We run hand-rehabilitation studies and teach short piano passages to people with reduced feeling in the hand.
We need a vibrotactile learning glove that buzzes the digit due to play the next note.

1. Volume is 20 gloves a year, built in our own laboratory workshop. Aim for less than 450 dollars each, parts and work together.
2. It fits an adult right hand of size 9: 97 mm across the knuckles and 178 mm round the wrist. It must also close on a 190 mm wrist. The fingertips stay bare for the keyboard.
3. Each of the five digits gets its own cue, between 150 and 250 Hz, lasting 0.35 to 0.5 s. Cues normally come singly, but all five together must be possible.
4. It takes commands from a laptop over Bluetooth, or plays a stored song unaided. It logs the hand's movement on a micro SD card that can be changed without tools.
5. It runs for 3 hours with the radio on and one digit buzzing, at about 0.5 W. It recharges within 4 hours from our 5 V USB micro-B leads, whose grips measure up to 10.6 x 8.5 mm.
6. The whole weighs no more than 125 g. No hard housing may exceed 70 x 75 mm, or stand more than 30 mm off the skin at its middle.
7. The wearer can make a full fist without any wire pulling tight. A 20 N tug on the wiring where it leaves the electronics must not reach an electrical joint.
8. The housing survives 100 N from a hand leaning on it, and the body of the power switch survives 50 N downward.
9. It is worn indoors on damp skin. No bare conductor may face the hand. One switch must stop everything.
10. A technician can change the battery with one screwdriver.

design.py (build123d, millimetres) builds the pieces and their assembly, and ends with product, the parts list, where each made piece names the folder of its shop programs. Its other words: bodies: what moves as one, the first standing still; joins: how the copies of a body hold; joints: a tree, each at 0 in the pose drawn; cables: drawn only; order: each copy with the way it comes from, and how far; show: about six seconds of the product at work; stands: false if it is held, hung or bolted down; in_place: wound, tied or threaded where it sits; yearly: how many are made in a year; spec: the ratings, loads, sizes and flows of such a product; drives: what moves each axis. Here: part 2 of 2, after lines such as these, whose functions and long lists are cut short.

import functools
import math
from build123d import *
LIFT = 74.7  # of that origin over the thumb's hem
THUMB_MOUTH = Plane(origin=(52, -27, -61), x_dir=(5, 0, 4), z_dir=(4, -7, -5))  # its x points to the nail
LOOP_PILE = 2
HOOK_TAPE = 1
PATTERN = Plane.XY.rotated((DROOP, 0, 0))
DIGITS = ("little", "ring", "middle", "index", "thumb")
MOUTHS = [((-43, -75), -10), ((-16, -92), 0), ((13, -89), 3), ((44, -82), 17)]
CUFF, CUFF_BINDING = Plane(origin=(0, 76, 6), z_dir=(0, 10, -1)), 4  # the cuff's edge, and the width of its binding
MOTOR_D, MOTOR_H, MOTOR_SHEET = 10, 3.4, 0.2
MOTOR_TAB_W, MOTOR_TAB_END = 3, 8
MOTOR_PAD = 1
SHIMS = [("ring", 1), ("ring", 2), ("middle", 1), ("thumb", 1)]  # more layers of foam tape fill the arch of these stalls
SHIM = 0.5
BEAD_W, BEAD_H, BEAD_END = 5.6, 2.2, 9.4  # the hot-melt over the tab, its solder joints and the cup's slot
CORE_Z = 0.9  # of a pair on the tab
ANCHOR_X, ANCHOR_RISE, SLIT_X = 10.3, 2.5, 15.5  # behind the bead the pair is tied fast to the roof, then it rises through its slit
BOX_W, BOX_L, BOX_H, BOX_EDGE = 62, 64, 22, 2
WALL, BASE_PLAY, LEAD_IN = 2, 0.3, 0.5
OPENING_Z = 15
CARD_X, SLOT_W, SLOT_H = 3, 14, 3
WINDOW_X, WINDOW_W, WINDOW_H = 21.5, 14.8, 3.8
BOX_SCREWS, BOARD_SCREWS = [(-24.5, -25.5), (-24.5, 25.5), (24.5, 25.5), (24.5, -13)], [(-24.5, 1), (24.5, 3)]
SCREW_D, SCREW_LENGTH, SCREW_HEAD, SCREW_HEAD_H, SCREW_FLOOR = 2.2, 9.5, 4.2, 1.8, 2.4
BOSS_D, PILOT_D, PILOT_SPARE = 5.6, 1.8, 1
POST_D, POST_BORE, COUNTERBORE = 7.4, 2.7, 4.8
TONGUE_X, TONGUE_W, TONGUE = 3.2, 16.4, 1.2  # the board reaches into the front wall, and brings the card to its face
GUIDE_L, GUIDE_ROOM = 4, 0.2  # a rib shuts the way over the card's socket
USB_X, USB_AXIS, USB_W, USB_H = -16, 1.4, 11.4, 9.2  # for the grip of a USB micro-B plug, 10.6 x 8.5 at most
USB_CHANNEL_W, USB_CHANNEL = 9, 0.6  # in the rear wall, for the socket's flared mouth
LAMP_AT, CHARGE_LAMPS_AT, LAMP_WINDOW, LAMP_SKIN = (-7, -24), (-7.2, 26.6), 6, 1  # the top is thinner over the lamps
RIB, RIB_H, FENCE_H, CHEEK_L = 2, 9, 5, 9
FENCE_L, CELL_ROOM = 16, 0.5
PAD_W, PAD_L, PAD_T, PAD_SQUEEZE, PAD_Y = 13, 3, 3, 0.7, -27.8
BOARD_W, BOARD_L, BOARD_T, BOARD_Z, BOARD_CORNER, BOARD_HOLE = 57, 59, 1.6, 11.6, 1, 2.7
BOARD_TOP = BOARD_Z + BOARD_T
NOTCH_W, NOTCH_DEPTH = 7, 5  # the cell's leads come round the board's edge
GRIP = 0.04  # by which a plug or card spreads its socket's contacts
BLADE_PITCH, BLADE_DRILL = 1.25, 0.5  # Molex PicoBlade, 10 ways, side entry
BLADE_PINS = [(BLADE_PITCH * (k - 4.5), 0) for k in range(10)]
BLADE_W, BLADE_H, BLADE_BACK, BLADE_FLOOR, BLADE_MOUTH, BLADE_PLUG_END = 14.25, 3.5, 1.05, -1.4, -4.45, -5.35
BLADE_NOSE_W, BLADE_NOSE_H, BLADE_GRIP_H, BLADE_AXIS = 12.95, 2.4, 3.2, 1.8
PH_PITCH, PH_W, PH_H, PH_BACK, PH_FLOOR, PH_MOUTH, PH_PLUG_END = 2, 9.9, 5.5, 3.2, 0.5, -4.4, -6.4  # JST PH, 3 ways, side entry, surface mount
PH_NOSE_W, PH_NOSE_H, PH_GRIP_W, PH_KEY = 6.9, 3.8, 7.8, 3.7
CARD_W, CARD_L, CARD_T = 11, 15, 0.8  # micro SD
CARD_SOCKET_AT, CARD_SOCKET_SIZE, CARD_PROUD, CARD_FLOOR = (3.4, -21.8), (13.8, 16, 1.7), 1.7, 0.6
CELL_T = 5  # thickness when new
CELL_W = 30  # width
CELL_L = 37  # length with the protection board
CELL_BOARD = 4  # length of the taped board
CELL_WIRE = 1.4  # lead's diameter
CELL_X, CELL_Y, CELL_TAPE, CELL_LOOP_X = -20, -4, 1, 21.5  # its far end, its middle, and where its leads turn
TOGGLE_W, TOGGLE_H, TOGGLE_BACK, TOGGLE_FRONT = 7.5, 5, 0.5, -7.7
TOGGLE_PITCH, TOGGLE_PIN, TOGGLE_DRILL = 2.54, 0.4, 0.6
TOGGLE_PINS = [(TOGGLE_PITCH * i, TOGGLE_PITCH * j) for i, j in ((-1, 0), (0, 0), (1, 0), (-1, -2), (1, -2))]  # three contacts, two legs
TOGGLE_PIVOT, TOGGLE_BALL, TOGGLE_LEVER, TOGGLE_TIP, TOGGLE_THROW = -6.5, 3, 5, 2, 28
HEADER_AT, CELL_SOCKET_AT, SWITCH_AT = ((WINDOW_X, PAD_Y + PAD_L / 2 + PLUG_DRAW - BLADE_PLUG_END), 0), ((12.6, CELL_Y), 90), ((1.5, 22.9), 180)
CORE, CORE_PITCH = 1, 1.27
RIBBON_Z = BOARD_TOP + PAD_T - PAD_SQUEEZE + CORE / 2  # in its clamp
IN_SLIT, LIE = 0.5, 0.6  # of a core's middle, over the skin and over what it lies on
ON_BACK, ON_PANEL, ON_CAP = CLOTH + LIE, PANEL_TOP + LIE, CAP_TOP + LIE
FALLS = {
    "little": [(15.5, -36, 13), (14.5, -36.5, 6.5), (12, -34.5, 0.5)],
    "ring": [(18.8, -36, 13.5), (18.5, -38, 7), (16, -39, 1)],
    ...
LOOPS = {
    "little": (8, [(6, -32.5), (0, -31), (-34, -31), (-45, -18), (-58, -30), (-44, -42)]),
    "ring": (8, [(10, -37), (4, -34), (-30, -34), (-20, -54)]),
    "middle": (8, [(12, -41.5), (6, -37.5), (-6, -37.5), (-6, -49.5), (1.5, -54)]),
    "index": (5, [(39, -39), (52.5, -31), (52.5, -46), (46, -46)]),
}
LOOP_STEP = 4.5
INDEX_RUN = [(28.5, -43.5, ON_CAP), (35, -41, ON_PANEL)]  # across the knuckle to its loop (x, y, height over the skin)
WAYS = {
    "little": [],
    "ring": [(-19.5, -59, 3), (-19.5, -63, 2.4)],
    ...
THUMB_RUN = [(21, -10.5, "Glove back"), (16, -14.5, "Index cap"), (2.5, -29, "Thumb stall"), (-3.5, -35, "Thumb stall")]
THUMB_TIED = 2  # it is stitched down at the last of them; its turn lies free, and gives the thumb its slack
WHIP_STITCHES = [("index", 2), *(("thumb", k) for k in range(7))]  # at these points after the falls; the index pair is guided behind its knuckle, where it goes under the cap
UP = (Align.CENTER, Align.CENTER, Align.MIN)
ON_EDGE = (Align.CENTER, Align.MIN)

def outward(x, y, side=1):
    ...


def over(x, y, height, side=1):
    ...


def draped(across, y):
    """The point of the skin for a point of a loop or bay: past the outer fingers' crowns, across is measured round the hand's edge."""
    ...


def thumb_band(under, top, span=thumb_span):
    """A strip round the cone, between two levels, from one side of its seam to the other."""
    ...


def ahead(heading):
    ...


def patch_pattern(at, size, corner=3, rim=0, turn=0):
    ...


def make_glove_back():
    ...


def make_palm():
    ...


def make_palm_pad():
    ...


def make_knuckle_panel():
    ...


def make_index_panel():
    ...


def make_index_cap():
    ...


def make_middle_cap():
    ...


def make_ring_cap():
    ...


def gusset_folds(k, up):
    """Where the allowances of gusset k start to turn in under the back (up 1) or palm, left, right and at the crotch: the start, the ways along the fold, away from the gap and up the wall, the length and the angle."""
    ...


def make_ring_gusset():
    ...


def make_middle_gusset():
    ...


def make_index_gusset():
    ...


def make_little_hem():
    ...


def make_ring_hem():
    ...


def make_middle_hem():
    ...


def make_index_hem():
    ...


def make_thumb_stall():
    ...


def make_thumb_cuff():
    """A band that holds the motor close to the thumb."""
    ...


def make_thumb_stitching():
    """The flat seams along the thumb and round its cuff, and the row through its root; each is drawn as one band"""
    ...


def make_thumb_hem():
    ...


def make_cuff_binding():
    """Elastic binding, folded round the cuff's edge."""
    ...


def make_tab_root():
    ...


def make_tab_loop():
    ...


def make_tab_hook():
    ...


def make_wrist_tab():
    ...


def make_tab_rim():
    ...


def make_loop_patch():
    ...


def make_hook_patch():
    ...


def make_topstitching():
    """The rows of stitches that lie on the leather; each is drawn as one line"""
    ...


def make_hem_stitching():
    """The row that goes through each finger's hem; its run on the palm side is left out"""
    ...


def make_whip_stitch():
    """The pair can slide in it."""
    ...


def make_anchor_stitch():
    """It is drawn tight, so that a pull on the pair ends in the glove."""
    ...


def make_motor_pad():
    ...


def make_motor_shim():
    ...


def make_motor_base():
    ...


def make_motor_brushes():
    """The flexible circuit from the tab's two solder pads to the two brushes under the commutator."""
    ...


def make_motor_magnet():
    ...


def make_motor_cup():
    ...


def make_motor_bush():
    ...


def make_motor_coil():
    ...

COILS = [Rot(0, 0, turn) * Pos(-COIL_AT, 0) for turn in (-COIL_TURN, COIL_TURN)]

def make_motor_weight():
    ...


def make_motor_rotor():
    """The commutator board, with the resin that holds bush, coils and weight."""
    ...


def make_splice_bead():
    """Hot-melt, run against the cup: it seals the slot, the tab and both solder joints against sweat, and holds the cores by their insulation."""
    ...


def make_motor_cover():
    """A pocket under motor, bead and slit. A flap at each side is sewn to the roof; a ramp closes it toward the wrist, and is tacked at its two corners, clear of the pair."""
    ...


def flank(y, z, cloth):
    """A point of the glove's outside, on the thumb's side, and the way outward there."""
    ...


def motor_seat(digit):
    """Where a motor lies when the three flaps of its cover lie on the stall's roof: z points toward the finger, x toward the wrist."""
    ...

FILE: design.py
# ---------------------------------------------------------------- the box


def make_box_cover():
    front, rear = -BOX_L / 2, BOX_L / 2
    roof, slot_top = BOARD_TOP + CARD_SOCKET_SIZE[2] + GUIDE_ROOM, OPENING_Z + SLOT_H / 2
    jaw, heel = RIBBON_Z + CORE / 2, PAD_Y + PAD_L / 2
    with BuildPart() as cover:
        with BuildSketch():
            RectangleRounded(BOX_W, BOX_L, BOX_EDGE)
        extrude(amount=BOX_H)
        fillet(cover.edges().group_by(Axis.Z)[-1], BOX_EDGE - 0.2)
        with BuildSketch():
            RectangleRounded(BOX_W - 2 * WALL, BOX_L - 2 * WALL, BOARD_CORNER / 2)
        extrude(amount=BOX_H - WALL, mode=Mode.SUBTRACT)
        chamfer(cover.faces().sort_by(Axis.Z)[0].inner_wires()[0].edges(), LEAD_IN)
        with BuildSketch():  # channels for the board's tongue and the charging socket
            with Locations((TONGUE_X, front + WALL)):
                Rectangle(TONGUE_W + 1, 2 * (TONGUE - 0.2))
            with Locations((USB_X, rear - WALL)):
                Rectangle(USB_CHANNEL_W, 2 * USB_CHANNEL)
        extrude(amount=roof, mode=Mode.SUBTRACT)
        with Locations((TONGUE_X, front + WALL, roof)):  # the rib over the card's socket
            Box(TONGUE_W + 1, GUIDE_L, BOX_H - WALL - roof, align=(Align.CENTER, Align.MIN, Align.MIN))
        with BuildSketch(Plane.YZ.offset(CARD_X)):  # the card's slot, whose roof leads down to the socket
            Polygon((front, slot_top - SLOT_H), (front + WALL, slot_top - SLOT_H), (front + WALL, roof), (front + LEAD_IN / 2, slot_top), (front, slot_top), align=None)
        extrude(amount=SLOT_W / 2, both=True, mode=Mode.SUBTRACT)
        with BuildSketch(Plane.XZ.offset(-front)):  # the ribbon's window
            with Locations((WINDOW_X, OPENING_Z)):
                RectangleRounded(WINDOW_W, WINDOW_H, LEAD_IN)
        extrude(amount=-2 * WALL, mode=Mode.SUBTRACT)
        with BuildSketch(Plane.YZ.offset(WINDOW_X)):  # its sill, which the ribbon bends over
            with Locations((front, OPENING_Z - WINDOW_H / 2)):
                Rectangle(LEAD_IN, LEAD_IN, align=(Align.MIN, Align.MAX))
            with Locations((front + LEAD_IN, OPENING_Z - WINDOW_H / 2 - LEAD_IN)):
                Circle(LEAD_IN, mode=Mode.SUBTRACT)
        extrude(amount=WINDOW_W / 2 - LEAD_IN, both=True, mode=Mode.SUBTRACT)
        with BuildSketch(Plane.YZ.offset(WINDOW_X - WINDOW_W / 2)):  # the jaw that presses the ribbon, with a lead-in at both edges
            Polygon((front + WALL, jaw + LEAD_IN), (front + WALL + LEAD_IN, jaw), (heel, jaw), (heel + LEAD_IN, jaw + LEAD_IN), (heel + LEAD_IN, BOX_H - WALL), (front + WALL, BOX_H - WALL), align=None)
        extrude(amount=WINDOW_W + LEAD_IN)
        with BuildSketch(Plane.XZ.offset(-rear)):  # charging port, and the notch that comes down over the switch
            with Locations((USB_X, BOARD_TOP + USB_AXIS)):
                RectangleRounded(USB_W, USB_H, 1)
            with Locations((SWITCH_AT[0][0], 0)):
                Rectangle(TOGGLE_W + 4 * BASE_PLAY, BOARD_TOP + TOGGLE_H + BASE_PLAY, align=ON_EDGE)
        extrude(amount=2 * WALL, mode=Mode.SUBTRACT)
        with BuildSketch(Plane.XY.offset(BOX_H - WALL)):
            with Locations(LAMP_AT, CHARGE_LAMPS_AT):
                Circle(LAMP_WINDOW / 2)
        extrude(amount=WALL - LAMP_SKIN, mode=Mode.SUBTRACT)
        with Locations([(x, y, BOARD_TOP) for x, y in BOX_SCREWS]):
            Cylinder(BOSS_D / 2, BOX_H - WALL - BOARD_TOP, align=UP)
            Cylinder(PILOT_D / 2, SCREW_LENGTH - SCREW_FLOOR - BOARD_T + PILOT_SPARE, align=UP, mode=Mode.SUBTRACT)
    return cover.part


def make_box_base():
    width, length = BOX_W - 2 * (WALL + BASE_PLAY), BOX_L - 2 * (WALL + BASE_PLAY)
    switch_x, panel = SWITCH_AT[0][0], TOGGLE_W + 2 * BASE_PLAY
    with BuildPart() as base:
        with BuildSketch():
            RectangleRounded(width, length, BOARD_CORNER)
            with Locations((TONGUE_X, -length / 2)):
                Rectangle(TONGUE_W, 2 * (TONGUE - 0.2))
            with Locations((USB_X, length / 2)):
                Rectangle(USB_CHANNEL_W - 2 * BASE_PLAY, 2 * USB_CHANNEL)
            with Locations((switch_x, 0)):
                Rectangle(panel, BOX_L / 2, align=ON_EDGE)
        extrude(amount=WALL)
        with Locations((switch_x, BOX_L / 2 - WALL / 2)):  # a panel closes the notch in the rear wall, and carries the switch's nose
            Box(panel, WALL, BOARD_TOP, align=UP)
        with Locations((switch_x, BOX_L / 2 - WALL - CHEEK_L / 2)):  # a block braces it
            Box(panel, CHEEK_L, RIB_H, align=UP)
        with Locations((WINDOW_X, PAD_Y)):  # an anvil carries the board under the ribbon's clamp
            Box(PAD_W, PAD_L, BOARD_Z, align=UP)
        with BuildSketch():  # a frame of ribs ties the posts together
            Rectangle(2 * BOX_SCREWS[2][0] + RIB, 2 * BOX_SCREWS[2][1] + RIB)
            Rectangle(2 * BOX_SCREWS[2][0] - RIB, 2 * BOX_SCREWS[2][1] - RIB, mode=Mode.SUBTRACT)
            with Locations((BOX_SCREWS[2][0], CELL_Y)):
                Rectangle(2 * RIB, NOTCH_W, mode=Mode.SUBTRACT)
        extrude(amount=RIB_H)
        with BuildSketch():
            with Locations((CELL_X + CELL_L / 2, CELL_Y)):  # fence round the cell
                with GridLocations(0, CELL_W + 2 * CELL_ROOM + RIB, 1, 2):
                    Rectangle(FENCE_L, RIB)
                with Locations((CELL_L / 2 + CELL_ROOM + RIB / 2, 0)), GridLocations(0, CELL_W - FENCE_L / 2, 1, 2):
                    Rectangle(RIB, FENCE_L / 4)
        extrude(amount=FENCE_H)
        with Locations(BOX_SCREWS):
            Cylinder(POST_D / 2, BOARD_Z, align=UP)
            Cylinder(POST_BORE / 2, BOARD_Z, align=UP, mode=Mode.SUBTRACT)
            Cylinder(COUNTERBORE / 2, BOARD_Z - SCREW_FLOOR, align=UP, mode=Mode.SUBTRACT)
        with Locations(BOARD_SCREWS):
            Cylinder(BOSS_D / 2, BOARD_Z, align=UP)
        with Locations([(x, y, BOARD_TOP - SCREW_LENGTH - PILOT_SPARE) for x, y in BOARD_SCREWS]):
            Cylinder(PILOT_D / 2, SCREW_LENGTH, align=UP, mode=Mode.SUBTRACT)
    return base.part


def make_ribbon_pad():
    """It is drawn at its free thickness; the ribbon lies PAD_SQUEEZE deep in it."""
    with BuildPart() as pad:
        with BuildSketch():
            RectangleRounded(PAD_W, PAD_L, LEAD_IN)
        extrude(amount=PAD_T)
    return pad.part


def make_screw():
    with BuildPart() as screw:
        Cylinder(SCREW_HEAD / 2, SCREW_HEAD_H, align=UP)
        fillet(screw.edges().sort_by(Axis.Z)[-1], 0.9)
        with BuildSketch(Plane.XY.offset(SCREW_HEAD_H)):
            Rectangle(2.2, 0.5)
            Rectangle(0.5, 2.2)
        extrude(amount=-1, mode=Mode.SUBTRACT)
        with BuildSketch():
            Circle(SCREW_D / 2)
        extrude(amount=-SCREW_LENGTH)
        chamfer(screw.edges().sort_by(Axis.Z)[0], 0.9)
    return screw.part


def on_board(place):
    at, turn = place
    return Pos(*at, BOARD_TOP) * Rot(0, 0, turn)


def board_outline():
    with BuildSketch() as sketch:
        Rectangle(BOARD_W, BOARD_L)
        with Locations((BOARD_W / 2, CELL_Y)):
            Rectangle(2 * NOTCH_DEPTH, NOTCH_W, mode=Mode.SUBTRACT)
        fillet(sketch.vertices(), BOARD_CORNER)
        with Locations((TONGUE_X, -BOARD_L / 2)):
            Rectangle(TONGUE_W, 2 * TONGUE)
        fillet(sketch.vertices().filter_by(lambda v: abs(abs(v.X - TONGUE_X) - TONGUE_W / 2) < 0.01 and v.Y < 0), BOARD_CORNER / 2)
    return sketch.sketch


def make_main_board():
    with BuildPart() as board:
        with BuildSketch():
            add(board_outline())
        extrude(amount=BOARD_T)
        with Locations(BOX_SCREWS + BOARD_SCREWS):
            Hole(BOARD_HOLE / 2)
        for place, pins, drill in ((HEADER_AT, BLADE_PINS, BLADE_DRILL), (SWITCH_AT, TOGGLE_PINS, TOGGLE_DRILL)):
            with Locations([tuple(spot(on_board(place), *pin))[:2] for pin in pins]):
                Hole(drill / 2)
    return board.part


def blade_nose(grip):
    """The plug's section, with the two ribs that key it."""
    with BuildSketch() as section:
        with Locations((0, BLADE_AXIS)):
            Rectangle(BLADE_NOSE_W + grip, BLADE_NOSE_H)
            with GridLocations(9 * BLADE_PITCH, 0, 2, 1):
                Rectangle(BLADE_PITCH / 2, BLADE_GRIP_H / 2, align=(Align.CENTER, Align.MAX))
    return section.sketch


def make_ribbon_header():
    with BuildPart() as header:
        with BuildSketch(Plane.XZ.offset(-BLADE_BACK)):
            Rectangle(BLADE_W, BLADE_H, align=ON_EDGE)
        extrude(amount=BLADE_BACK - BLADE_MOUTH)
        with BuildSketch(Plane.XZ.offset(-BLADE_FLOOR)):
            add(blade_nose(0))
        extrude(amount=BLADE_FLOOR - BLADE_MOUTH, mode=Mode.SUBTRACT)
        with BuildSketch():
            with Locations(BLADE_PINS):
                Rectangle(0.3, 0.3)
        extrude(amount=-2.3)
    return header.part


def make_ribbon_plug():
    with BuildPart() as plug:
        with BuildSketch(Plane.XZ.offset(-BLADE_FLOOR)):
            add(blade_nose(GRIP))
        extrude(amount=BLADE_FLOOR - BLADE_MOUTH)
        with BuildSketch(Plane.XZ.offset(-BLADE_MOUTH)):
            with Locations((0, BLADE_AXIS)):
                RectangleRounded(BLADE_W, BLADE_GRIP_H, 0.3)  # grip
        extrude(amount=BLADE_MOUTH - BLADE_PLUG_END)
        with BuildSketch(Plane.XZ.offset(-BLADE_PLUG_END)):
            with Locations([(x, BLADE_AXIS) for x, _ in BLADE_PINS]):
                Rectangle(CORE + 0.05, CORE + 0.4)  # a crimped contact on each core
        extrude(amount=-3, mode=Mode.SUBTRACT)
    return plug.part


def ph_nose(grip):
    with BuildSketch() as section:
        with Locations((0, PH_H / 2)):
            Rectangle(PH_NOSE_W + grip, PH_NOSE_H)
            Rectangle(PH_KEY, PH_H / 2, align=ON_EDGE)
    return section.sketch


def make_cell_socket():
    with BuildPart() as socket:
        with BuildSketch(Plane.XZ.offset(-PH_BACK)):
            Rectangle(PH_W, PH_H, align=ON_EDGE)
        extrude(amount=PH_BACK - PH_MOUTH)
        with BuildSketch(Plane.XZ.offset(-PH_FLOOR)):
            add(ph_nose(0))
        extrude(amount=PH_FLOOR - PH_MOUTH, mode=Mode.SUBTRACT)
    return socket.part


def make_cell_plug():
    with BuildPart() as plug:
        with BuildSketch(Plane.XZ.offset(-PH_FLOOR)):
            add(ph_nose(GRIP))
        extrude(amount=PH_FLOOR - PH_PLUG_END)
        with BuildSketch(Plane.XZ.offset(-PH_PLUG_END)):
            with Locations((0, PH_H / 2)):
                Rectangle(PH_GRIP_W, PH_NOSE_H)  # grip
        extrude(amount=-1)
        with BuildSketch(Plane.XZ.offset(-PH_PLUG_END)):
            with Locations((0, PH_H / 2)), GridLocations(PH_PITCH, 0, 3, 1):
                Rectangle(CELL_WIRE + 0.1, CELL_WIRE + 0.4)
        extrude(amount=-3, mode=Mode.SUBTRACT)
    return plug.part


def make_card_socket():
    length = CARD_SOCKET_SIZE[1]
    with BuildPart() as socket:
        Box(*CARD_SOCKET_SIZE, align=UP)
        with Locations((CARD_X - CARD_SOCKET_AT[0], -length / 2 - CARD_PROUD, CARD_FLOOR)):
            Box(CARD_W - GRIP, CARD_L, CARD_T, align=(Align.CENTER, Align.MIN, Align.MIN), mode=Mode.SUBTRACT)
    return socket.part


def make_memory_card():
    half = CARD_W / 2
    with BuildPart() as card:
        with BuildSketch():
            Polygon((-half, 0), (half, 0), (half, 8.6), (half - 1.3, 10), (half - 1.3, CARD_L), (-half, CARD_L), align=None)
        extrude(amount=CARD_T)
        Box(CARD_W, 1.4, CARD_T + 0.2, align=(Align.CENTER, Align.MIN, Align.MIN))  # the ridge for a fingernail
    return card.part


def make_cell():
    with BuildPart() as cell:
        with Locations((0, (CELL_L - CELL_BOARD) / 2, CELL_T / 2)):
            Box(CELL_W, CELL_L - CELL_BOARD, CELL_T)
        fillet(cell.edges().filter_by(Axis.Y), CELL_T * 0.3)  # the folded sides
        chamfer(cell.faces().sort_by(Axis.Y)[0].edges(), 0.4)
        with Locations((0, CELL_L - CELL_BOARD / 2 - 0.2, CELL_T * 0.25)):
            Box(CELL_W - 3, CELL_BOARD - 0.4, 0.3)  # the sealed edge of the foil, under the board
    return cell.part


def make_cell_protection():
    with BuildPart() as tape:
        with Locations((0, CELL_L - CELL_BOARD / 2, CELL_T * 0.5)):
            Box(CELL_W - 1.5, CELL_BOARD, CELL_T * 0.8)
        fillet(tape.edges().filter_by(Axis.X), CELL_T * 0.12)
        with Locations((0, CELL_L - CELL_BOARD / 2 - 0.2, CELL_T * 0.25)):
            Box(CELL_W - 3, CELL_BOARD - 0.4, 0.3, mode=Mode.SUBTRACT)
    return tape.part


def make_cell_tape():
    with BuildPart() as tape:
        with BuildSketch():
            add(patch_pattern((0, (CELL_L - CELL_BOARD) / 2), (CELL_W - 4, CELL_L - CELL_BOARD - 4)))
        extrude(amount=CELL_TAPE)
    return tape.part


def make_switch_case():
    with BuildPart() as case:
        with BuildSketch(Plane.XZ.offset(-TOGGLE_BACK)):
            Rectangle(TOGGLE_W, TOGGLE_H, align=ON_EDGE)
        extrude(amount=TOGGLE_BACK - TOGGLE_FRONT)
        with BuildSketch(Plane.XZ.offset(-TOGGLE_FRONT)):
            with Locations((0, TOGGLE_H / 2)):
                Circle(TOGGLE_BALL / 2 + 0.05)
        extrude(amount=TOGGLE_FRONT - TOGGLE_PIVOT - TOGGLE_BALL / 2 - 0.05, mode=Mode.SUBTRACT)
        with BuildSketch():
            with Locations(TOGGLE_PINS):
                Rectangle(TOGGLE_PIN, TOGGLE_PIN)
        extrude(amount=-3)
    return case.part


def make_switch_lever():
    reach = TOGGLE_LEVER - TOGGLE_TIP / 2
    with BuildPart() as lever:
        with Locations(Location((0, TOGGLE_PIVOT, TOGGLE_H / 2), (90, -TOGGLE_THROW / 2, 0))):
            Sphere(TOGGLE_BALL / 2)  # turns in the case
            Cone(TOGGLE_BALL / 4, TOGGLE_TIP / 2, reach, align=UP)
            with Locations((0, 0, reach)):
                Sphere(TOGGLE_TIP / 2)
    return lever.part


# ---------------------------------------------------------------- wiring


def spot(frame, *point):
    return (frame * Pos(*point)).position


def slack_loop(digit):
    """Points at even steps along a pair's run under the leather."""
    if digit not in LOOPS:
        return []
    radius, corners = LOOPS[digit]
    with BuildLine(mode=Mode.PRIVATE):
        run = FilletPolyline(corners, radius=radius)
    count = round(run.length / LOOP_STEP)
    return [(draped(point.X, point.Y).X, point.Y, ON_BACK) for point in run.positions([k / count for k in range(count + 1)])]


@functools.cache
def pair_way(digit):
    """The middle of a pair from its clamp in the box to its motor's tab: points, each with its direction, the way off the cloth that it lies on, and its height over the skin."""
    seat, x = motor_seat(digit), WINDOW_X + 2 * CORE_PITCH * (DIGITS.index(digit) - 2)
    stops = [(Vector(at), None, None) for at in [(x, PAD_Y, RIBBON_Z), (x, WALL / 2 - BOX_L / 2, RIBBON_Z), *FALLS[digit]]]
    on_glove = (INDEX_RUN if digit == "index" else []) + slack_loop(digit) + WAYS[digit]
    stops += [(over(x, y, height), outward(x, y), height) for x, y, height in on_glove]
    if digit == "thumb":
        stops += [(point + out * LIE, out, None) for point, out in (flank(*at) for at in THUMB_RUN)]
        crossings = thumb_band(0, IN_SLIT).find_intersection_points(Axis(seat.from_local_coords((SLIT_X, 0, 0)), seat.z_dir))
        slit = min((point for point, _ in crossings), key=seat.z_dir.dot)
    else:
        under = seat.from_local_coords((SLIT_X, 0, -MOTOR_PAD - SHIM))
        slit = over(under.X, under.Y, IN_SLIT)
    stops += [(slit, -seat.z_dir, IN_SLIT), (seat.from_local_coords((BEAD_END, 0, CORE_Z)), -seat.z_dir, None)]
    points = [point for point, _, _ in stops]
    ways = [((b - a) * ((c - b).length / (b - a).length) + (c - b) * ((b - a).length / (c - b).length)).normalized() for a, b, c in zip(points[1:], points[2:], points[3:])]
    return [(point, way, up, height) for (point, up, height), way in zip(stops, [-Axis.Y.direction, -Axis.Y.direction, *ways, -seat.x_dir])]


def pair_frames(digit):
    """At each point of a pair's way: y along it, x from one core to the other."""
    frames, across = [], -Axis.X.direction
    for point, along, up, _ in pair_way(digit):
        across = (along.cross(up) if up else across - along * across.dot(along)).normalized()
        frames.append(Plane(origin=point, x_dir=across, z_dir=across.cross(along)))
    return frames


def whip_stitches():
    """Each stitch's place, and the piece that it is sewn to."""
    on_top = [(pair_frames(digit)[2 + len(FALLS[digit]) + k].location, "Glove back-1") for digit, k in WHIP_STITCHES]
    return on_top + [(frame.location, f"{cloth}-1") for frame, (_, _, cloth) in zip(pair_frames("thumb")[-2 - THUMB_TIED:], THUMB_RUN[-THUMB_TIED:])]


def ribbon_core(digit, side):
    """One core, from its contact in the plug to its solder pad."""
    x, _ = BLADE_PINS[2 * DIGITS.index(digit) + (side > 0)]
    way = [(spot(on_board(HEADER_AT), x, BLADE_PLUG_END + 2, BLADE_AXIS), -Axis.Y.direction)]
    way += [(frame.origin - frame.x_dir * (side * CORE_PITCH / 2), frame.y_dir) for frame in pair_frames(digit)]
    return [*way, (way[-1][0] + way[-1][1] * (BEAD_END - MOTOR_TAB_END + 1.5), way[-1][1])]


def cell_lead(k):
    """From the cell round the board's edge to contact k of the plug; with the cover off, the loop rolls outward as the plug is drawn."""
    right, shift = Axis.X.direction, PH_PITCH * (k - 1)
    start, end = spot(CELL, -shift, CELL_L, CELL_T / 2), spot(on_board(CELL_SOCKET_AT), shift, PH_PLUG_END + 2, PH_H / 2)
    bend = (end.Z - start.Z) / 2
    turn = Vector(CELL_LOOP_X, start.Y, start.Z + bend)
    up = Axis.Z.direction
    return [(start, right), (turn - up * bend, right), (turn + right * bend, up), (turn + up * bend, -right), (end, -right)]


def cable(d, finish, way):
    return {"d": d, "finish": finish, "through": [["glove", list(point + Vector(0, 0, LIFT)), list(along)] for point, along in way]}


WORN = Pos(0, 0, LIFT)
CELL = Pos(CELL_X, CELL_Y, WALL + CELL_TAPE) * Rot(0, 0, -90)
SEATS = [WORN * motor_seat(digit).location for digit in DIGITS]
STITCHES = whip_stitches()

if __name__ == "__main__":
    pad, base, brushes, magnet, cup = make_motor_pad(), make_motor_base(), make_motor_brushes(), make_motor_magnet(), make_motor_cup()
    rotor, bush, coil, weight = make_motor_rotor(), make_motor_bush(), make_motor_coil(), make_motor_weight()
    shim, bead, cover, whip, anchor, screw = make_motor_shim(), make_splice_bead(), make_motor_cover(), make_whip_stitch(), make_anchor_stitch(), make_screw()
    assembly = Compound(children=[
        WORN * make_glove_back(),  # Glove back-1
        WORN * make_palm(),  # Palm-1
        WORN * make_palm_pad(),  # Palm pad-1
        WORN * make_knuckle_panel(),  # Knuckle panel-1
        WORN * make_index_panel(),  # Index panel-1
        WORN * make_index_cap(),  # Index cap-1
        WORN * make_middle_cap(),  # Middle cap-1
        WORN * make_ring_cap(),  # Ring cap-1
        WORN * make_topstitching(),  # Topstitching-1
        WORN * make_ring_gusset(),  # Ring gusset-1
        WORN * make_middle_gusset(),  # Middle gusset-1
        WORN * make_index_gusset(),  # Index gusset-1
        WORN * make_little_hem(),  # Little hem-1
        WORN * make_ring_hem(),  # Ring hem-1
        WORN * make_middle_hem(),  # Middle hem-1
        WORN * make_index_hem(),  # Index hem-1
        WORN * make_hem_stitching(),  # Hem stitching-1
        WORN * make_thumb_stall(),  # Thumb stall-1
        WORN * THUMB_MOUTH.location * make_thumb_cuff(),  # Thumb cuff-1
        WORN * make_thumb_stitching(),  # Thumb stitching-1
        WORN * THUMB_MOUTH.location * make_thumb_hem(),  # Thumb hem-1
        WORN * make_cuff_binding(),  # Cuff binding-1
        WORN * make_tab_root(),  # Tab root-1
        WORN * make_tab_loop(),  # Tab loop-1
        WORN * make_tab_hook(),  # Tab hook-1
        WORN * make_wrist_tab(),  # Wrist tab-1
        WORN * make_tab_rim(),  # Tab rim-1
        WORN * Pos(0, 0, -HOOK_TAPE - LOOP_PILE) * make_loop_patch(),  # Loop patch-1
        WORN * Pos(0, 0, -HOOK_TAPE) * make_hook_patch(),  # Hook patch-1
        *[WORN * place * whip for place, _ in STITCHES],  # Whip stitch
        *[seat * Location((ANCHOR_X, 0, CORE_Z), (0, 0, 90)) * anchor for seat in SEATS],  # Anchor stitch
        *[seat * pad for seat in SEATS],  # Motor pad
        *[SEATS[DIGITS.index(digit)] * Pos(0, 0, -MOTOR_PAD - k * SHIM) * shim for digit, k in SHIMS],  # Motor shim
        *[seat * base for seat in SEATS],  # Motor base
        *[seat * brushes for seat in SEATS],  # Motor brushes
        *[seat * magnet for seat in SEATS],  # Motor magnet
        *[seat * cup for seat in SEATS],  # Motor cup
        *[seat * rotor for seat in SEATS],  # Motor rotor
        *[seat * bush for seat in SEATS],  # Motor bush
        *[seat * place * coil for seat in SEATS for place in COILS],  # Motor coil
        *[seat * weight for seat in SEATS],  # Motor weight
        *[seat * bead for seat in SEATS],  # Splice bead
        *[seat * cover for seat in SEATS],  # Motor cover
        WORN * make_box_cover(),  # Box cover-1
        WORN * make_box_base(),  # Box base-1
        *[WORN * Location((x, y, BOARD_Z - SCREW_FLOOR), (180, 0, 0)) * screw for x, y in BOX_SCREWS],  # Screw
        *[WORN * Pos(x, y, BOARD_TOP) * screw for x, y in BOARD_SCREWS],  # Screw
        WORN * Pos(0, 0, BOARD_Z) * make_main_board(),  # Main board-1
        WORN * on_board(HEADER_AT) * make_ribbon_header(),  # Ribbon header-1

        WORN * on_board(HEADER_AT) * make_ribbon_plug(),  # Ribbon plug-1
        WORN * Pos(WINDOW_X, PAD_Y, BOARD_TOP) * make_ribbon_pad(),  # Ribbon pad-1
        WORN * on_board(CELL_SOCKET_AT) * make_cell_socket(),  # Cell socket-1
        WORN * on_board(CELL_SOCKET_AT) * make_cell_plug(),  # Cell plug-1
        WORN * Pos(*CARD_SOCKET_AT, BOARD_TOP) * make_card_socket(),  # Card socket-1
        WORN * Pos(CARD_X, CARD_SOCKET_AT[1] - CARD_SOCKET_SIZE[1] / 2 - CARD_PROUD, BOARD_TOP + CARD_FLOOR) * make_memory_card(),  # Memory card-1
        WORN * CELL * Pos(0, 0, -CELL_TAPE) * make_cell_tape(),  # Cell tape-1
        WORN * CELL * make_cell(),  # Cell-1
        WORN * CELL * make_cell_protection(),  # Cell protection-1
        WORN * on_board(SWITCH_AT) * make_switch_case(),  # Switch case-1
        WORN * on_board(SWITCH_AT) * make_switch_lever(),  # Switch lever-1
    ])

HIDE, FABRIC = "#303030 leather", "#1c1c1e fabric"
MOTOR = "coin vibration motor 10 x 3.4, brushed, eccentric mass, 3.3 V 75 mA, 12000 rpm"
TOGGLE = "ultra-miniature toggle switch, SPDT, right angle, short lever, 0.4 VA 28 V"
FASTENER = "hook-and-loop tape 50 mm, sew-on loop and self-adhesive hook, cut to 42 x 42"
POUCH = "lithium pouch cell 503035, 3.7 V, 0.5 Ah, 5 x 30 x 37, with protection and a 10k thermistor on a third lead"
CLOSURE = "hook-and-loop tape 16 mm, sew-on, cut to length"
LEATHERS = ["Palm", "Palm pad", "Knuckle panel", "Index panel", "Index cap", "Middle cap", "Ring cap", "Tab root", "Wrist tab", "Tab rim"]
FABRICS = ["Glove back", "Ring gusset", "Middle gusset", "Index gusset", "Thumb stall", "Thumb cuff", "Motor cover"]
NORMAL = list(PATTERN.z_dir)


def made(name, material, finish):
    return {"folder": name.lower().replace(" ", "_"), "material": material, "finish": finish}


def motor_parts(n):
    return [f"Motor {part}-{n}" for part in ("pad", "base", "brushes", "magnet", "cup")] + rotor_parts(n)


def rotor_parts(n):
    return [f"Motor rotor-{n}", f"Motor bush-{n}", f"Motor weight-{n}", f"Motor coil-{2 * n - 1}", f"Motor coil-{2 * n}"]


def shims(n):
    return [f"Motor shim-{k}" for k, (digit, _) in enumerate(SHIMS, 1) if digit == DIGITS[n - 1]]


def motor_joins(n):
    front, rear = ("Glove back-1", "Glove back-1") if n < 5 else ("Thumb cuff-1", "Thumb stall-1")
    layers = [f"Motor pad-{n}", *shims(n), front]
    return [*([a, b, "glue"] for a, b in zip(layers, layers[1:])), *([f"Motor cover-{n}", roof, "sew"] for roof in sorted({front, rear})), [f"Anchor stitch-{n}", rear, "sew"],
            *([f"Splice bead-{n}", f"Motor {part}-{n}", "glue"] for part in ("base", "cup"))]


def motor_steps(n):
    """With its stall turned back, a motor is soldered to its pair, stuck to the roof, sealed and tied fast, and its cover is sewn over it. All go in at the stall's mouth."""
    seat = motor_seat(DIGITS[n - 1])
    way = {"path": [list(seat.z_dir * 7), list(seat.x_dir * -45)]}
    return [*({"put": [copy], **way} for copy in shims(n)[::-1]), {"put": motor_parts(n), **way}, {"put": [f"Splice bead-{n}"], "in_place": "poured"},
            {"put": [f"Anchor stitch-{n}"], "in_place": "tied"}, {"put": [f"Motor cover-{n}"], **way}]


product = {
    "name": "Vibrotactile haptic learning glove",
    "yearly": 20,  # a laboratory's lot. A glover cuts all panels flat and lets them stretch; back, palm, knuckle panel and index cap curve two ways, and are set on the hand form here
    "pieces": {
        **{name: made(name, "leather", HIDE) for name in LEATHERS},
        **{name: made(name, "fabric", FABRIC) for name in FABRICS},
        "Box cover": made("Box cover", "ABS", "white plastic"),
        "Box base": made("Box base", "ABS", "white plastic"),
        "Main board": made("Main board", "FR4", "green"),
        "Ribbon pad": made("Ribbon pad", "rubber EPDM", "black rubber"),
        "Cell tape": made("Cell tape", "foam", "grey foam"),
        "Motor shim": made("Motor shim", "foam", "grey foam"),
        **{f"{digit.capitalize()} hem": {"bought": "leather binding 10 x 1, by the metre, cut to length", "material": "leather", "finish": HIDE, "grams": 0.7} for digit in DIGITS},
        "Cuff binding": {"bought": "fold-over elastic 12 x 1, by the metre, cut to length", "material": "nylon fabric", "finish": FABRIC, "grams": 1},
        "Tab loop": {"bought": CLOSURE, "material": "nylon fabric", "finish": FABRIC, "grams": 0.2},
        "Tab hook": {"bought": CLOSURE, "material": "nylon fabric", "finish": FABRIC, "grams": 0.15},
        **{name: {"bought": "sewing thread, bonded nylon Tex 70", "material": "nylon thread", "finish": "#151515 fabric", "grams": grams}
           for name, grams in (("Topstitching", 0.1), ("Hem stitching", 0.03), ("Thumb stitching", 0.1))},
        "Loop patch": {"bought": FASTENER, "material": "nylon fabric", "finish": FABRIC, "grams": 0.6},
        "Hook patch": {"bought": FASTENER, "material": "nylon fabric", "finish": FABRIC, "grams": 0.7},
        "Whip stitch": {"bought": "sewing thread, waxed polyester 0.4 mm", "material": "polyester thread", "finish": "#151515 fabric", "grams": 0.01},
        "Anchor stitch": {"bought": "sewing thread, waxed polyester 0.4 mm, tied tight", "material": "polyester thread", "finish": "#151515 fabric", "grams": 0.01},
        "Motor pad": {"bought": MOTOR, "material": "foam", "finish": "grey foam", "grams": 0.01},
        "Motor base": {"bought": MOTOR, "material": "steel", "finish": "nickel plated", "grams": 0.16},
        "Motor brushes": {"bought": MOTOR, "material": "copper on polyimide", "finish": "brass", "grams": 0.02},
        "Motor magnet": {"bought": MOTOR, "material": "neodymium magnet", "finish": "dark grey", "grams": 0.23},
        "Motor cup": {"bought": MOTOR, "material": "steel", "finish": "nickel plated", "grams": 0.26},
        "Motor rotor": {"bought": MOTOR, "material": "glass-epoxy and resin", "finish": "green plastic", "grams": 0.03},
        "Motor bush": {"bought": MOTOR, "material": "sintered bronze", "finish": "bronze", "grams": 0.03},
        "Motor coil": {"bought": MOTOR, "material": "copper", "finish": "copper", "grams": 0.06},
        "Motor weight": {"bought": MOTOR, "material": "tungsten alloy", "finish": "steel", "grams": 0.6},
        "Splice bead": {"bought": "hot-melt adhesive, polyamide", "material": "polyamide resin", "finish": "#d8d2b8 plastic", "grams": 0.05},
        "Screw": {"bought": "TAPPING 2.2x9.5"},
        "Ribbon header": {"bought": "Molex PicoBlade header 53048-1010, 10 ways, 1.25 mm, right angle, 1 A", "material": "nylon", "finish": "white plastic", "grams": 0.3},
        "Ribbon plug": {"bought": "Molex PicoBlade plug 51021-1000, 10 ways, keyed, crimp contacts, 1 A", "material": "PBT", "finish": "white plastic", "grams": 0.2},
        "Cell socket": {"bought": "JST PH socket S3B-PH-SM4-TB, 2 A", "material": "nylon", "finish": "white plastic", "grams": 0.4},
        "Cell plug": {"bought": "JST PH plug PHR-3, keyed, 2 A", "material": "nylon", "finish": "white plastic", "grams": 0.2},
        "Card socket": {"bought": "micro SD socket DM3AT, push-push", "material": "stainless steel and LCP", "finish": "stainless steel", "grams": 0.5},
        "Memory card": {"bought": "micro SD card 2 GB", "material": "epoxy", "finish": "#8c8fa8 plastic", "grams": 0.25},
        "Cell": {"bought": POUCH, "material": "cell in aluminium foil", "finish": "aluminium", "grams": 8.9},
        "Cell protection": {"bought": POUCH, "material": "polyimide tape over a board", "finish": "yellow", "grams": 0.9},
        "Switch case": {"bought": TOGGLE, "material": "glass-filled nylon", "finish": "black plastic", "grams": 0.5},
        "Switch lever": {"bought": TOGGLE, "material": "brass", "finish": "nickel plated", "grams": 0.2},
    },
    "bodies": {"glove": ["Glove back-1"], **{f"{digit} rotor": rotor_parts(n) for n, digit in enumerate(DIGITS, 1)}, "switch lever": ["Switch lever-1"]},
    "joins": [
        # Back, palm, gussets and the thumb's root are sewn through their laps, and the bindings through all three layers; the thread of the hidden seams is left out
        *[[f"{name}-1", "Glove back-1", "sew"] for name in ("Palm", "Knuckle panel", "Index panel", "Index cap", "Middle cap", "Ring cap", "Ring gusset", "Middle gusset", "Index gusset",
                                                           "Little hem", "Ring hem", "Middle hem", "Index hem", "Cuff binding", "Tab root", "Tab loop", "Loop patch")],
        *[[f"{name}-1", "Palm-1", "sew"] for name in ("Palm pad", "Thumb stall", "Ring gusset", "Middle gusset", "Index gusset", "Little hem", "Ring hem", "Middle hem", "Index hem", "Cuff binding")],
        *[[f"{name}-1", "Wrist tab-1", "sew"] for name in ("Tab root", "Tab hook", "Tab rim")],
        *[["Topstitching-1", f"{name}-1", "sew"] for name in ("Knuckle panel", "Index panel", "Index cap", "Middle cap", "Ring cap")],
        *[[f"Whip stitch-{n}", cloth, "sew"] for n, (_, cloth) in enumerate(STITCHES, 1)],
        *[["Hem stitching-1", f"{digit.capitalize()} hem-1", "sew"] for digit in DIGITS[:4]],
        *[[f"Thumb {part}-1", "Thumb cuff-1", "sew"] for part in ("hem", "stall", "stitching")],
        ["Thumb stitching-1", "Thumb stall-1", "sew"],
        *[join for n in range(1, len(DIGITS) + 1) for join in motor_joins(n)],
        ["Hook patch-1", "Box base-1", "glue"],
        ["Ribbon pad-1", "Main board-1", "glue"],
        ["Cell tape-1", "Box base-1", "glue"],
        ["Cell-1", "Cell tape-1", "glue"],  # tape that the cell peels off when it is changed
        *[[f"{name}-1", "Main board-1", "solder"] for name in ("Ribbon header", "Cell socket", "Switch case", "Card socket")],
        # The plugs are held by their sprung contacts and the card by its push-push latch; all come out by hand
        ["Ribbon plug-1", "Ribbon header-1", "press"],
        ["Cell plug-1", "Cell socket-1", "press"],
        ["Memory card-1", "Card socket-1", "press"],
    ],
    "joints": [
        *[{"name": f"{digit} motor", "type": "hinge", "on": "glove", "moves": f"{digit} rotor", "at": list(seat.position + motor_seat(digit).z_dir * (MOTOR_H / 2)), "axis": list(motor_seat(digit).z_dir)}
          for digit, seat in zip(DIGITS, SEATS)],
        {"name": "power switch", "type": "hinge", "on": "glove", "moves": "switch lever", "at": list(spot(WORN * on_board(SWITCH_AT), 0, TOGGLE_PIVOT, TOGGLE_H / 2)), "axis": [0, 0, 1], "range": [0, TOGGLE_THROW]},
    ],
    "drives": [{"joint": f"{digit} motor", "by": [f"Motor magnet-{n}", f"Motor rotor-{n}"], "rated": 0.00005, "peak": 0.00007, "speed": 72000} for n, digit in enumerate(DIGITS, 1)],
    # Rails. VBUS: 5 V from the USB socket through a 0.75 A fuse: 0.25 A to the charger, and the load through a diode.
    # An amber lamp on VBUS shows charging and a green one a full cell, with the switch on or off. An AO3400A tells the controller that VBUS is there.
    # VBAT: the cell, 3.7 V, through its protection board (0.5 A steady) and a resettable fuse; the charger reads the cell's own thermistor.
    # VIN: VBUS, or without it VBAT through an AO3401A; so the charger sees the cell's current alone, and ends at 19 mA.
    # VSYS: VIN through a second AO3401A that the toggle works, 0.14 A with one motor and 0.44 A with all five; the toggle is the stop, and cuts motors and logic alike.
    # +3V3: 0.06 A from an AP2112K for controller, radio, accelerometer and card. VMOT: 3.3 V, 0.38 A from an AP7361C for the five motors.
    # Each motor takes 75 mA through a low-side AO3400A with a flyback diode, over its own pair of the ribbon, little finger first.
    # The accelerometer is on the board, on the controller's I2C bus. The last three cables are the cell's leads: minus, thermistor, plus.
    "cables": [
        *[cable(CORE, "#b4b4b8 plastic", ribbon_core(digit, side)) for digit in DIGITS for side in (-1, 1)],
        *[cable(CELL_WIRE, f"{colour} plastic", cell_lead(k)) for k, colour in enumerate(("black", "yellow", "red"))],
    ],
    # The glove is sewn first, with no wire in it. Then each pair is drawn through pocket and slit with a bodkin, the index pair's loop is tucked under its cap, and the stitches that hold it are made by hand, in sight.
    # The ribbon's plug goes through the window of the loose cover and into its header, in the open. Only then is the pad stuck down, under the lifted ribbon; the cover slides home along the ribbon, and its screws shut the clamp.
    # For service the box is turned over toward the fingers and unscrewed; the base lifts out with board and plug, and draws 18 of ribbon in after it. To draw the plug the pad is peeled off, and a new one fitted after. Cables have no steps
    "order": [
        {"put": ["Glove back-1"]},
        *[{"put": [f"{name}-1"], "from": NORMAL, "travel": 30} for name in ("Knuckle panel", "Index panel", "Index cap", "Middle cap", "Ring cap", "Loop patch", "Tab loop", "Tab root")],
        {"put": ["Topstitching-1"], "in_place": "threaded"},
        {"group": "palm", "steps": [
            {"put": ["Palm-1"]},
            {"put": ["Palm pad-1"], "from": [0, 0, -1], "travel": 40},
            *[{"put": [f"Thumb {part}-1"], "from": list(THUMB_MOUTH.z_dir), "travel": travel} for part, travel in (("stall", 70), ("cuff", 20), ("hem", 10))],
            {"put": ["Thumb stitching-1"], "in_place": "threaded"}]},
        {"put": ["@palm"], "from": list(-PATTERN.z_dir), "travel": 50},
        *[{"put": [f"{digit.capitalize()} gusset-1"], "from": list(gusset_folds(k, 1)[0][1]), "travel": 45} for k, digit in enumerate(DIGITS[1:4])],
        *[{"put": [f"{digit.capitalize()} hem-1"], "from": list(PATTERN.from_local_coords(ahead(heading))), "travel": 10} for digit, (_, heading) in zip(DIGITS, MOUTHS)],
        {"put": ["Hem stitching-1"], "in_place": "threaded"},
        {"put": ["Cuff binding-1"], "from": list(CUFF.z_dir), "travel": 15},
        {"group": "tab", "steps": [{"put": ["Wrist tab-1"]}, {"put": ["Tab rim-1"], "from": NORMAL, "travel": 15}, {"put": ["Tab hook-1"], "from": list(-PATTERN.z_dir), "travel": 15}]},
        {"put": ["@tab"], "from": NORMAL, "travel": 20},
        *[step for n in range(1, len(DIGITS) + 1) for step in motor_steps(n)],
        {"put": [f"Whip stitch-{n}" for n in range(1, len(STITCHES) + 1)], "in_place": "tied"},
        {"group": "board", "steps": [
            {"put": ["Main board-1"]},
            {"put": ["Card socket-1", "Cell socket-1", "Ribbon header-1"], "from": [0, 0, 1], "travel": 10},
            {"put": ["Switch case-1", "Switch lever-1"], "from": [0, 0, 1], "travel": 10}]},
        {"group": "box", "steps": [
            {"put": ["Box base-1"]},
            {"put": ["Cell tape-1"], "from": [0, 0, 1], "travel": 15},
            {"put": ["Cell-1", "Cell protection-1"], "from": [0, 0, 1], "travel": 15},
            {"put": ["@board"], "from": [0, 0, 1], "travel": 15},
            {"put": ["Screw-5", "Screw-6"], "from": [0, 0, 1], "travel": 15},
            {"put": ["Cell plug-1"], "from": [1, 0, 0], "travel": 6},
            {"put": ["Ribbon plug-1"], "path": [[0, -3.2, 0], [0, 0, 10]]},
            {"put": ["Ribbon pad-1"], "from": [0, -1, 1], "travel": 10},
            {"put": ["Box cover-1"], "from": [0, 0, 1], "travel": 25},
            {"put": [f"Screw-{n}" for n in range(1, 5)], "from": [0, 0, -1], "travel": 22},
            {"put": ["Hook patch-1"], "from": [0, 0, -1], "travel": 10},
            {"put": ["Memory card-1"], "from": [0, -1, 0], "travel": 18}]},
        {"put": ["@box"], "from": [0, 0, 1], "travel": 30},
    ],
    "show": [
        {"move": {"power switch": TOGGLE_THROW}, "seconds": 0.3},
        {"move": {"power switch": 0}, "seconds": 0.3},
        {"light": True, "seconds": 0.5},
        *[{"move": {f"{digit} motor": 1080}, "seconds": 1, "steady": True} for digit in DIGITS[::-1]],
    ],
    "stands": False,  # it is worn
    "spec": {
        "grams": 112,  # an estimate
        "volts": 3.7, "watts": 0.5, "run_hours": 3,  # with the radio and one motor running
        "loads": [{"on": "Switch case-1", "newtons": 50, "way": [0, 0, -1]}, {"on": "Box cover-1", "newtons": 100, "way": [0, 0, -1]}],  # a knock on the switch, a hand on the box
    },
}
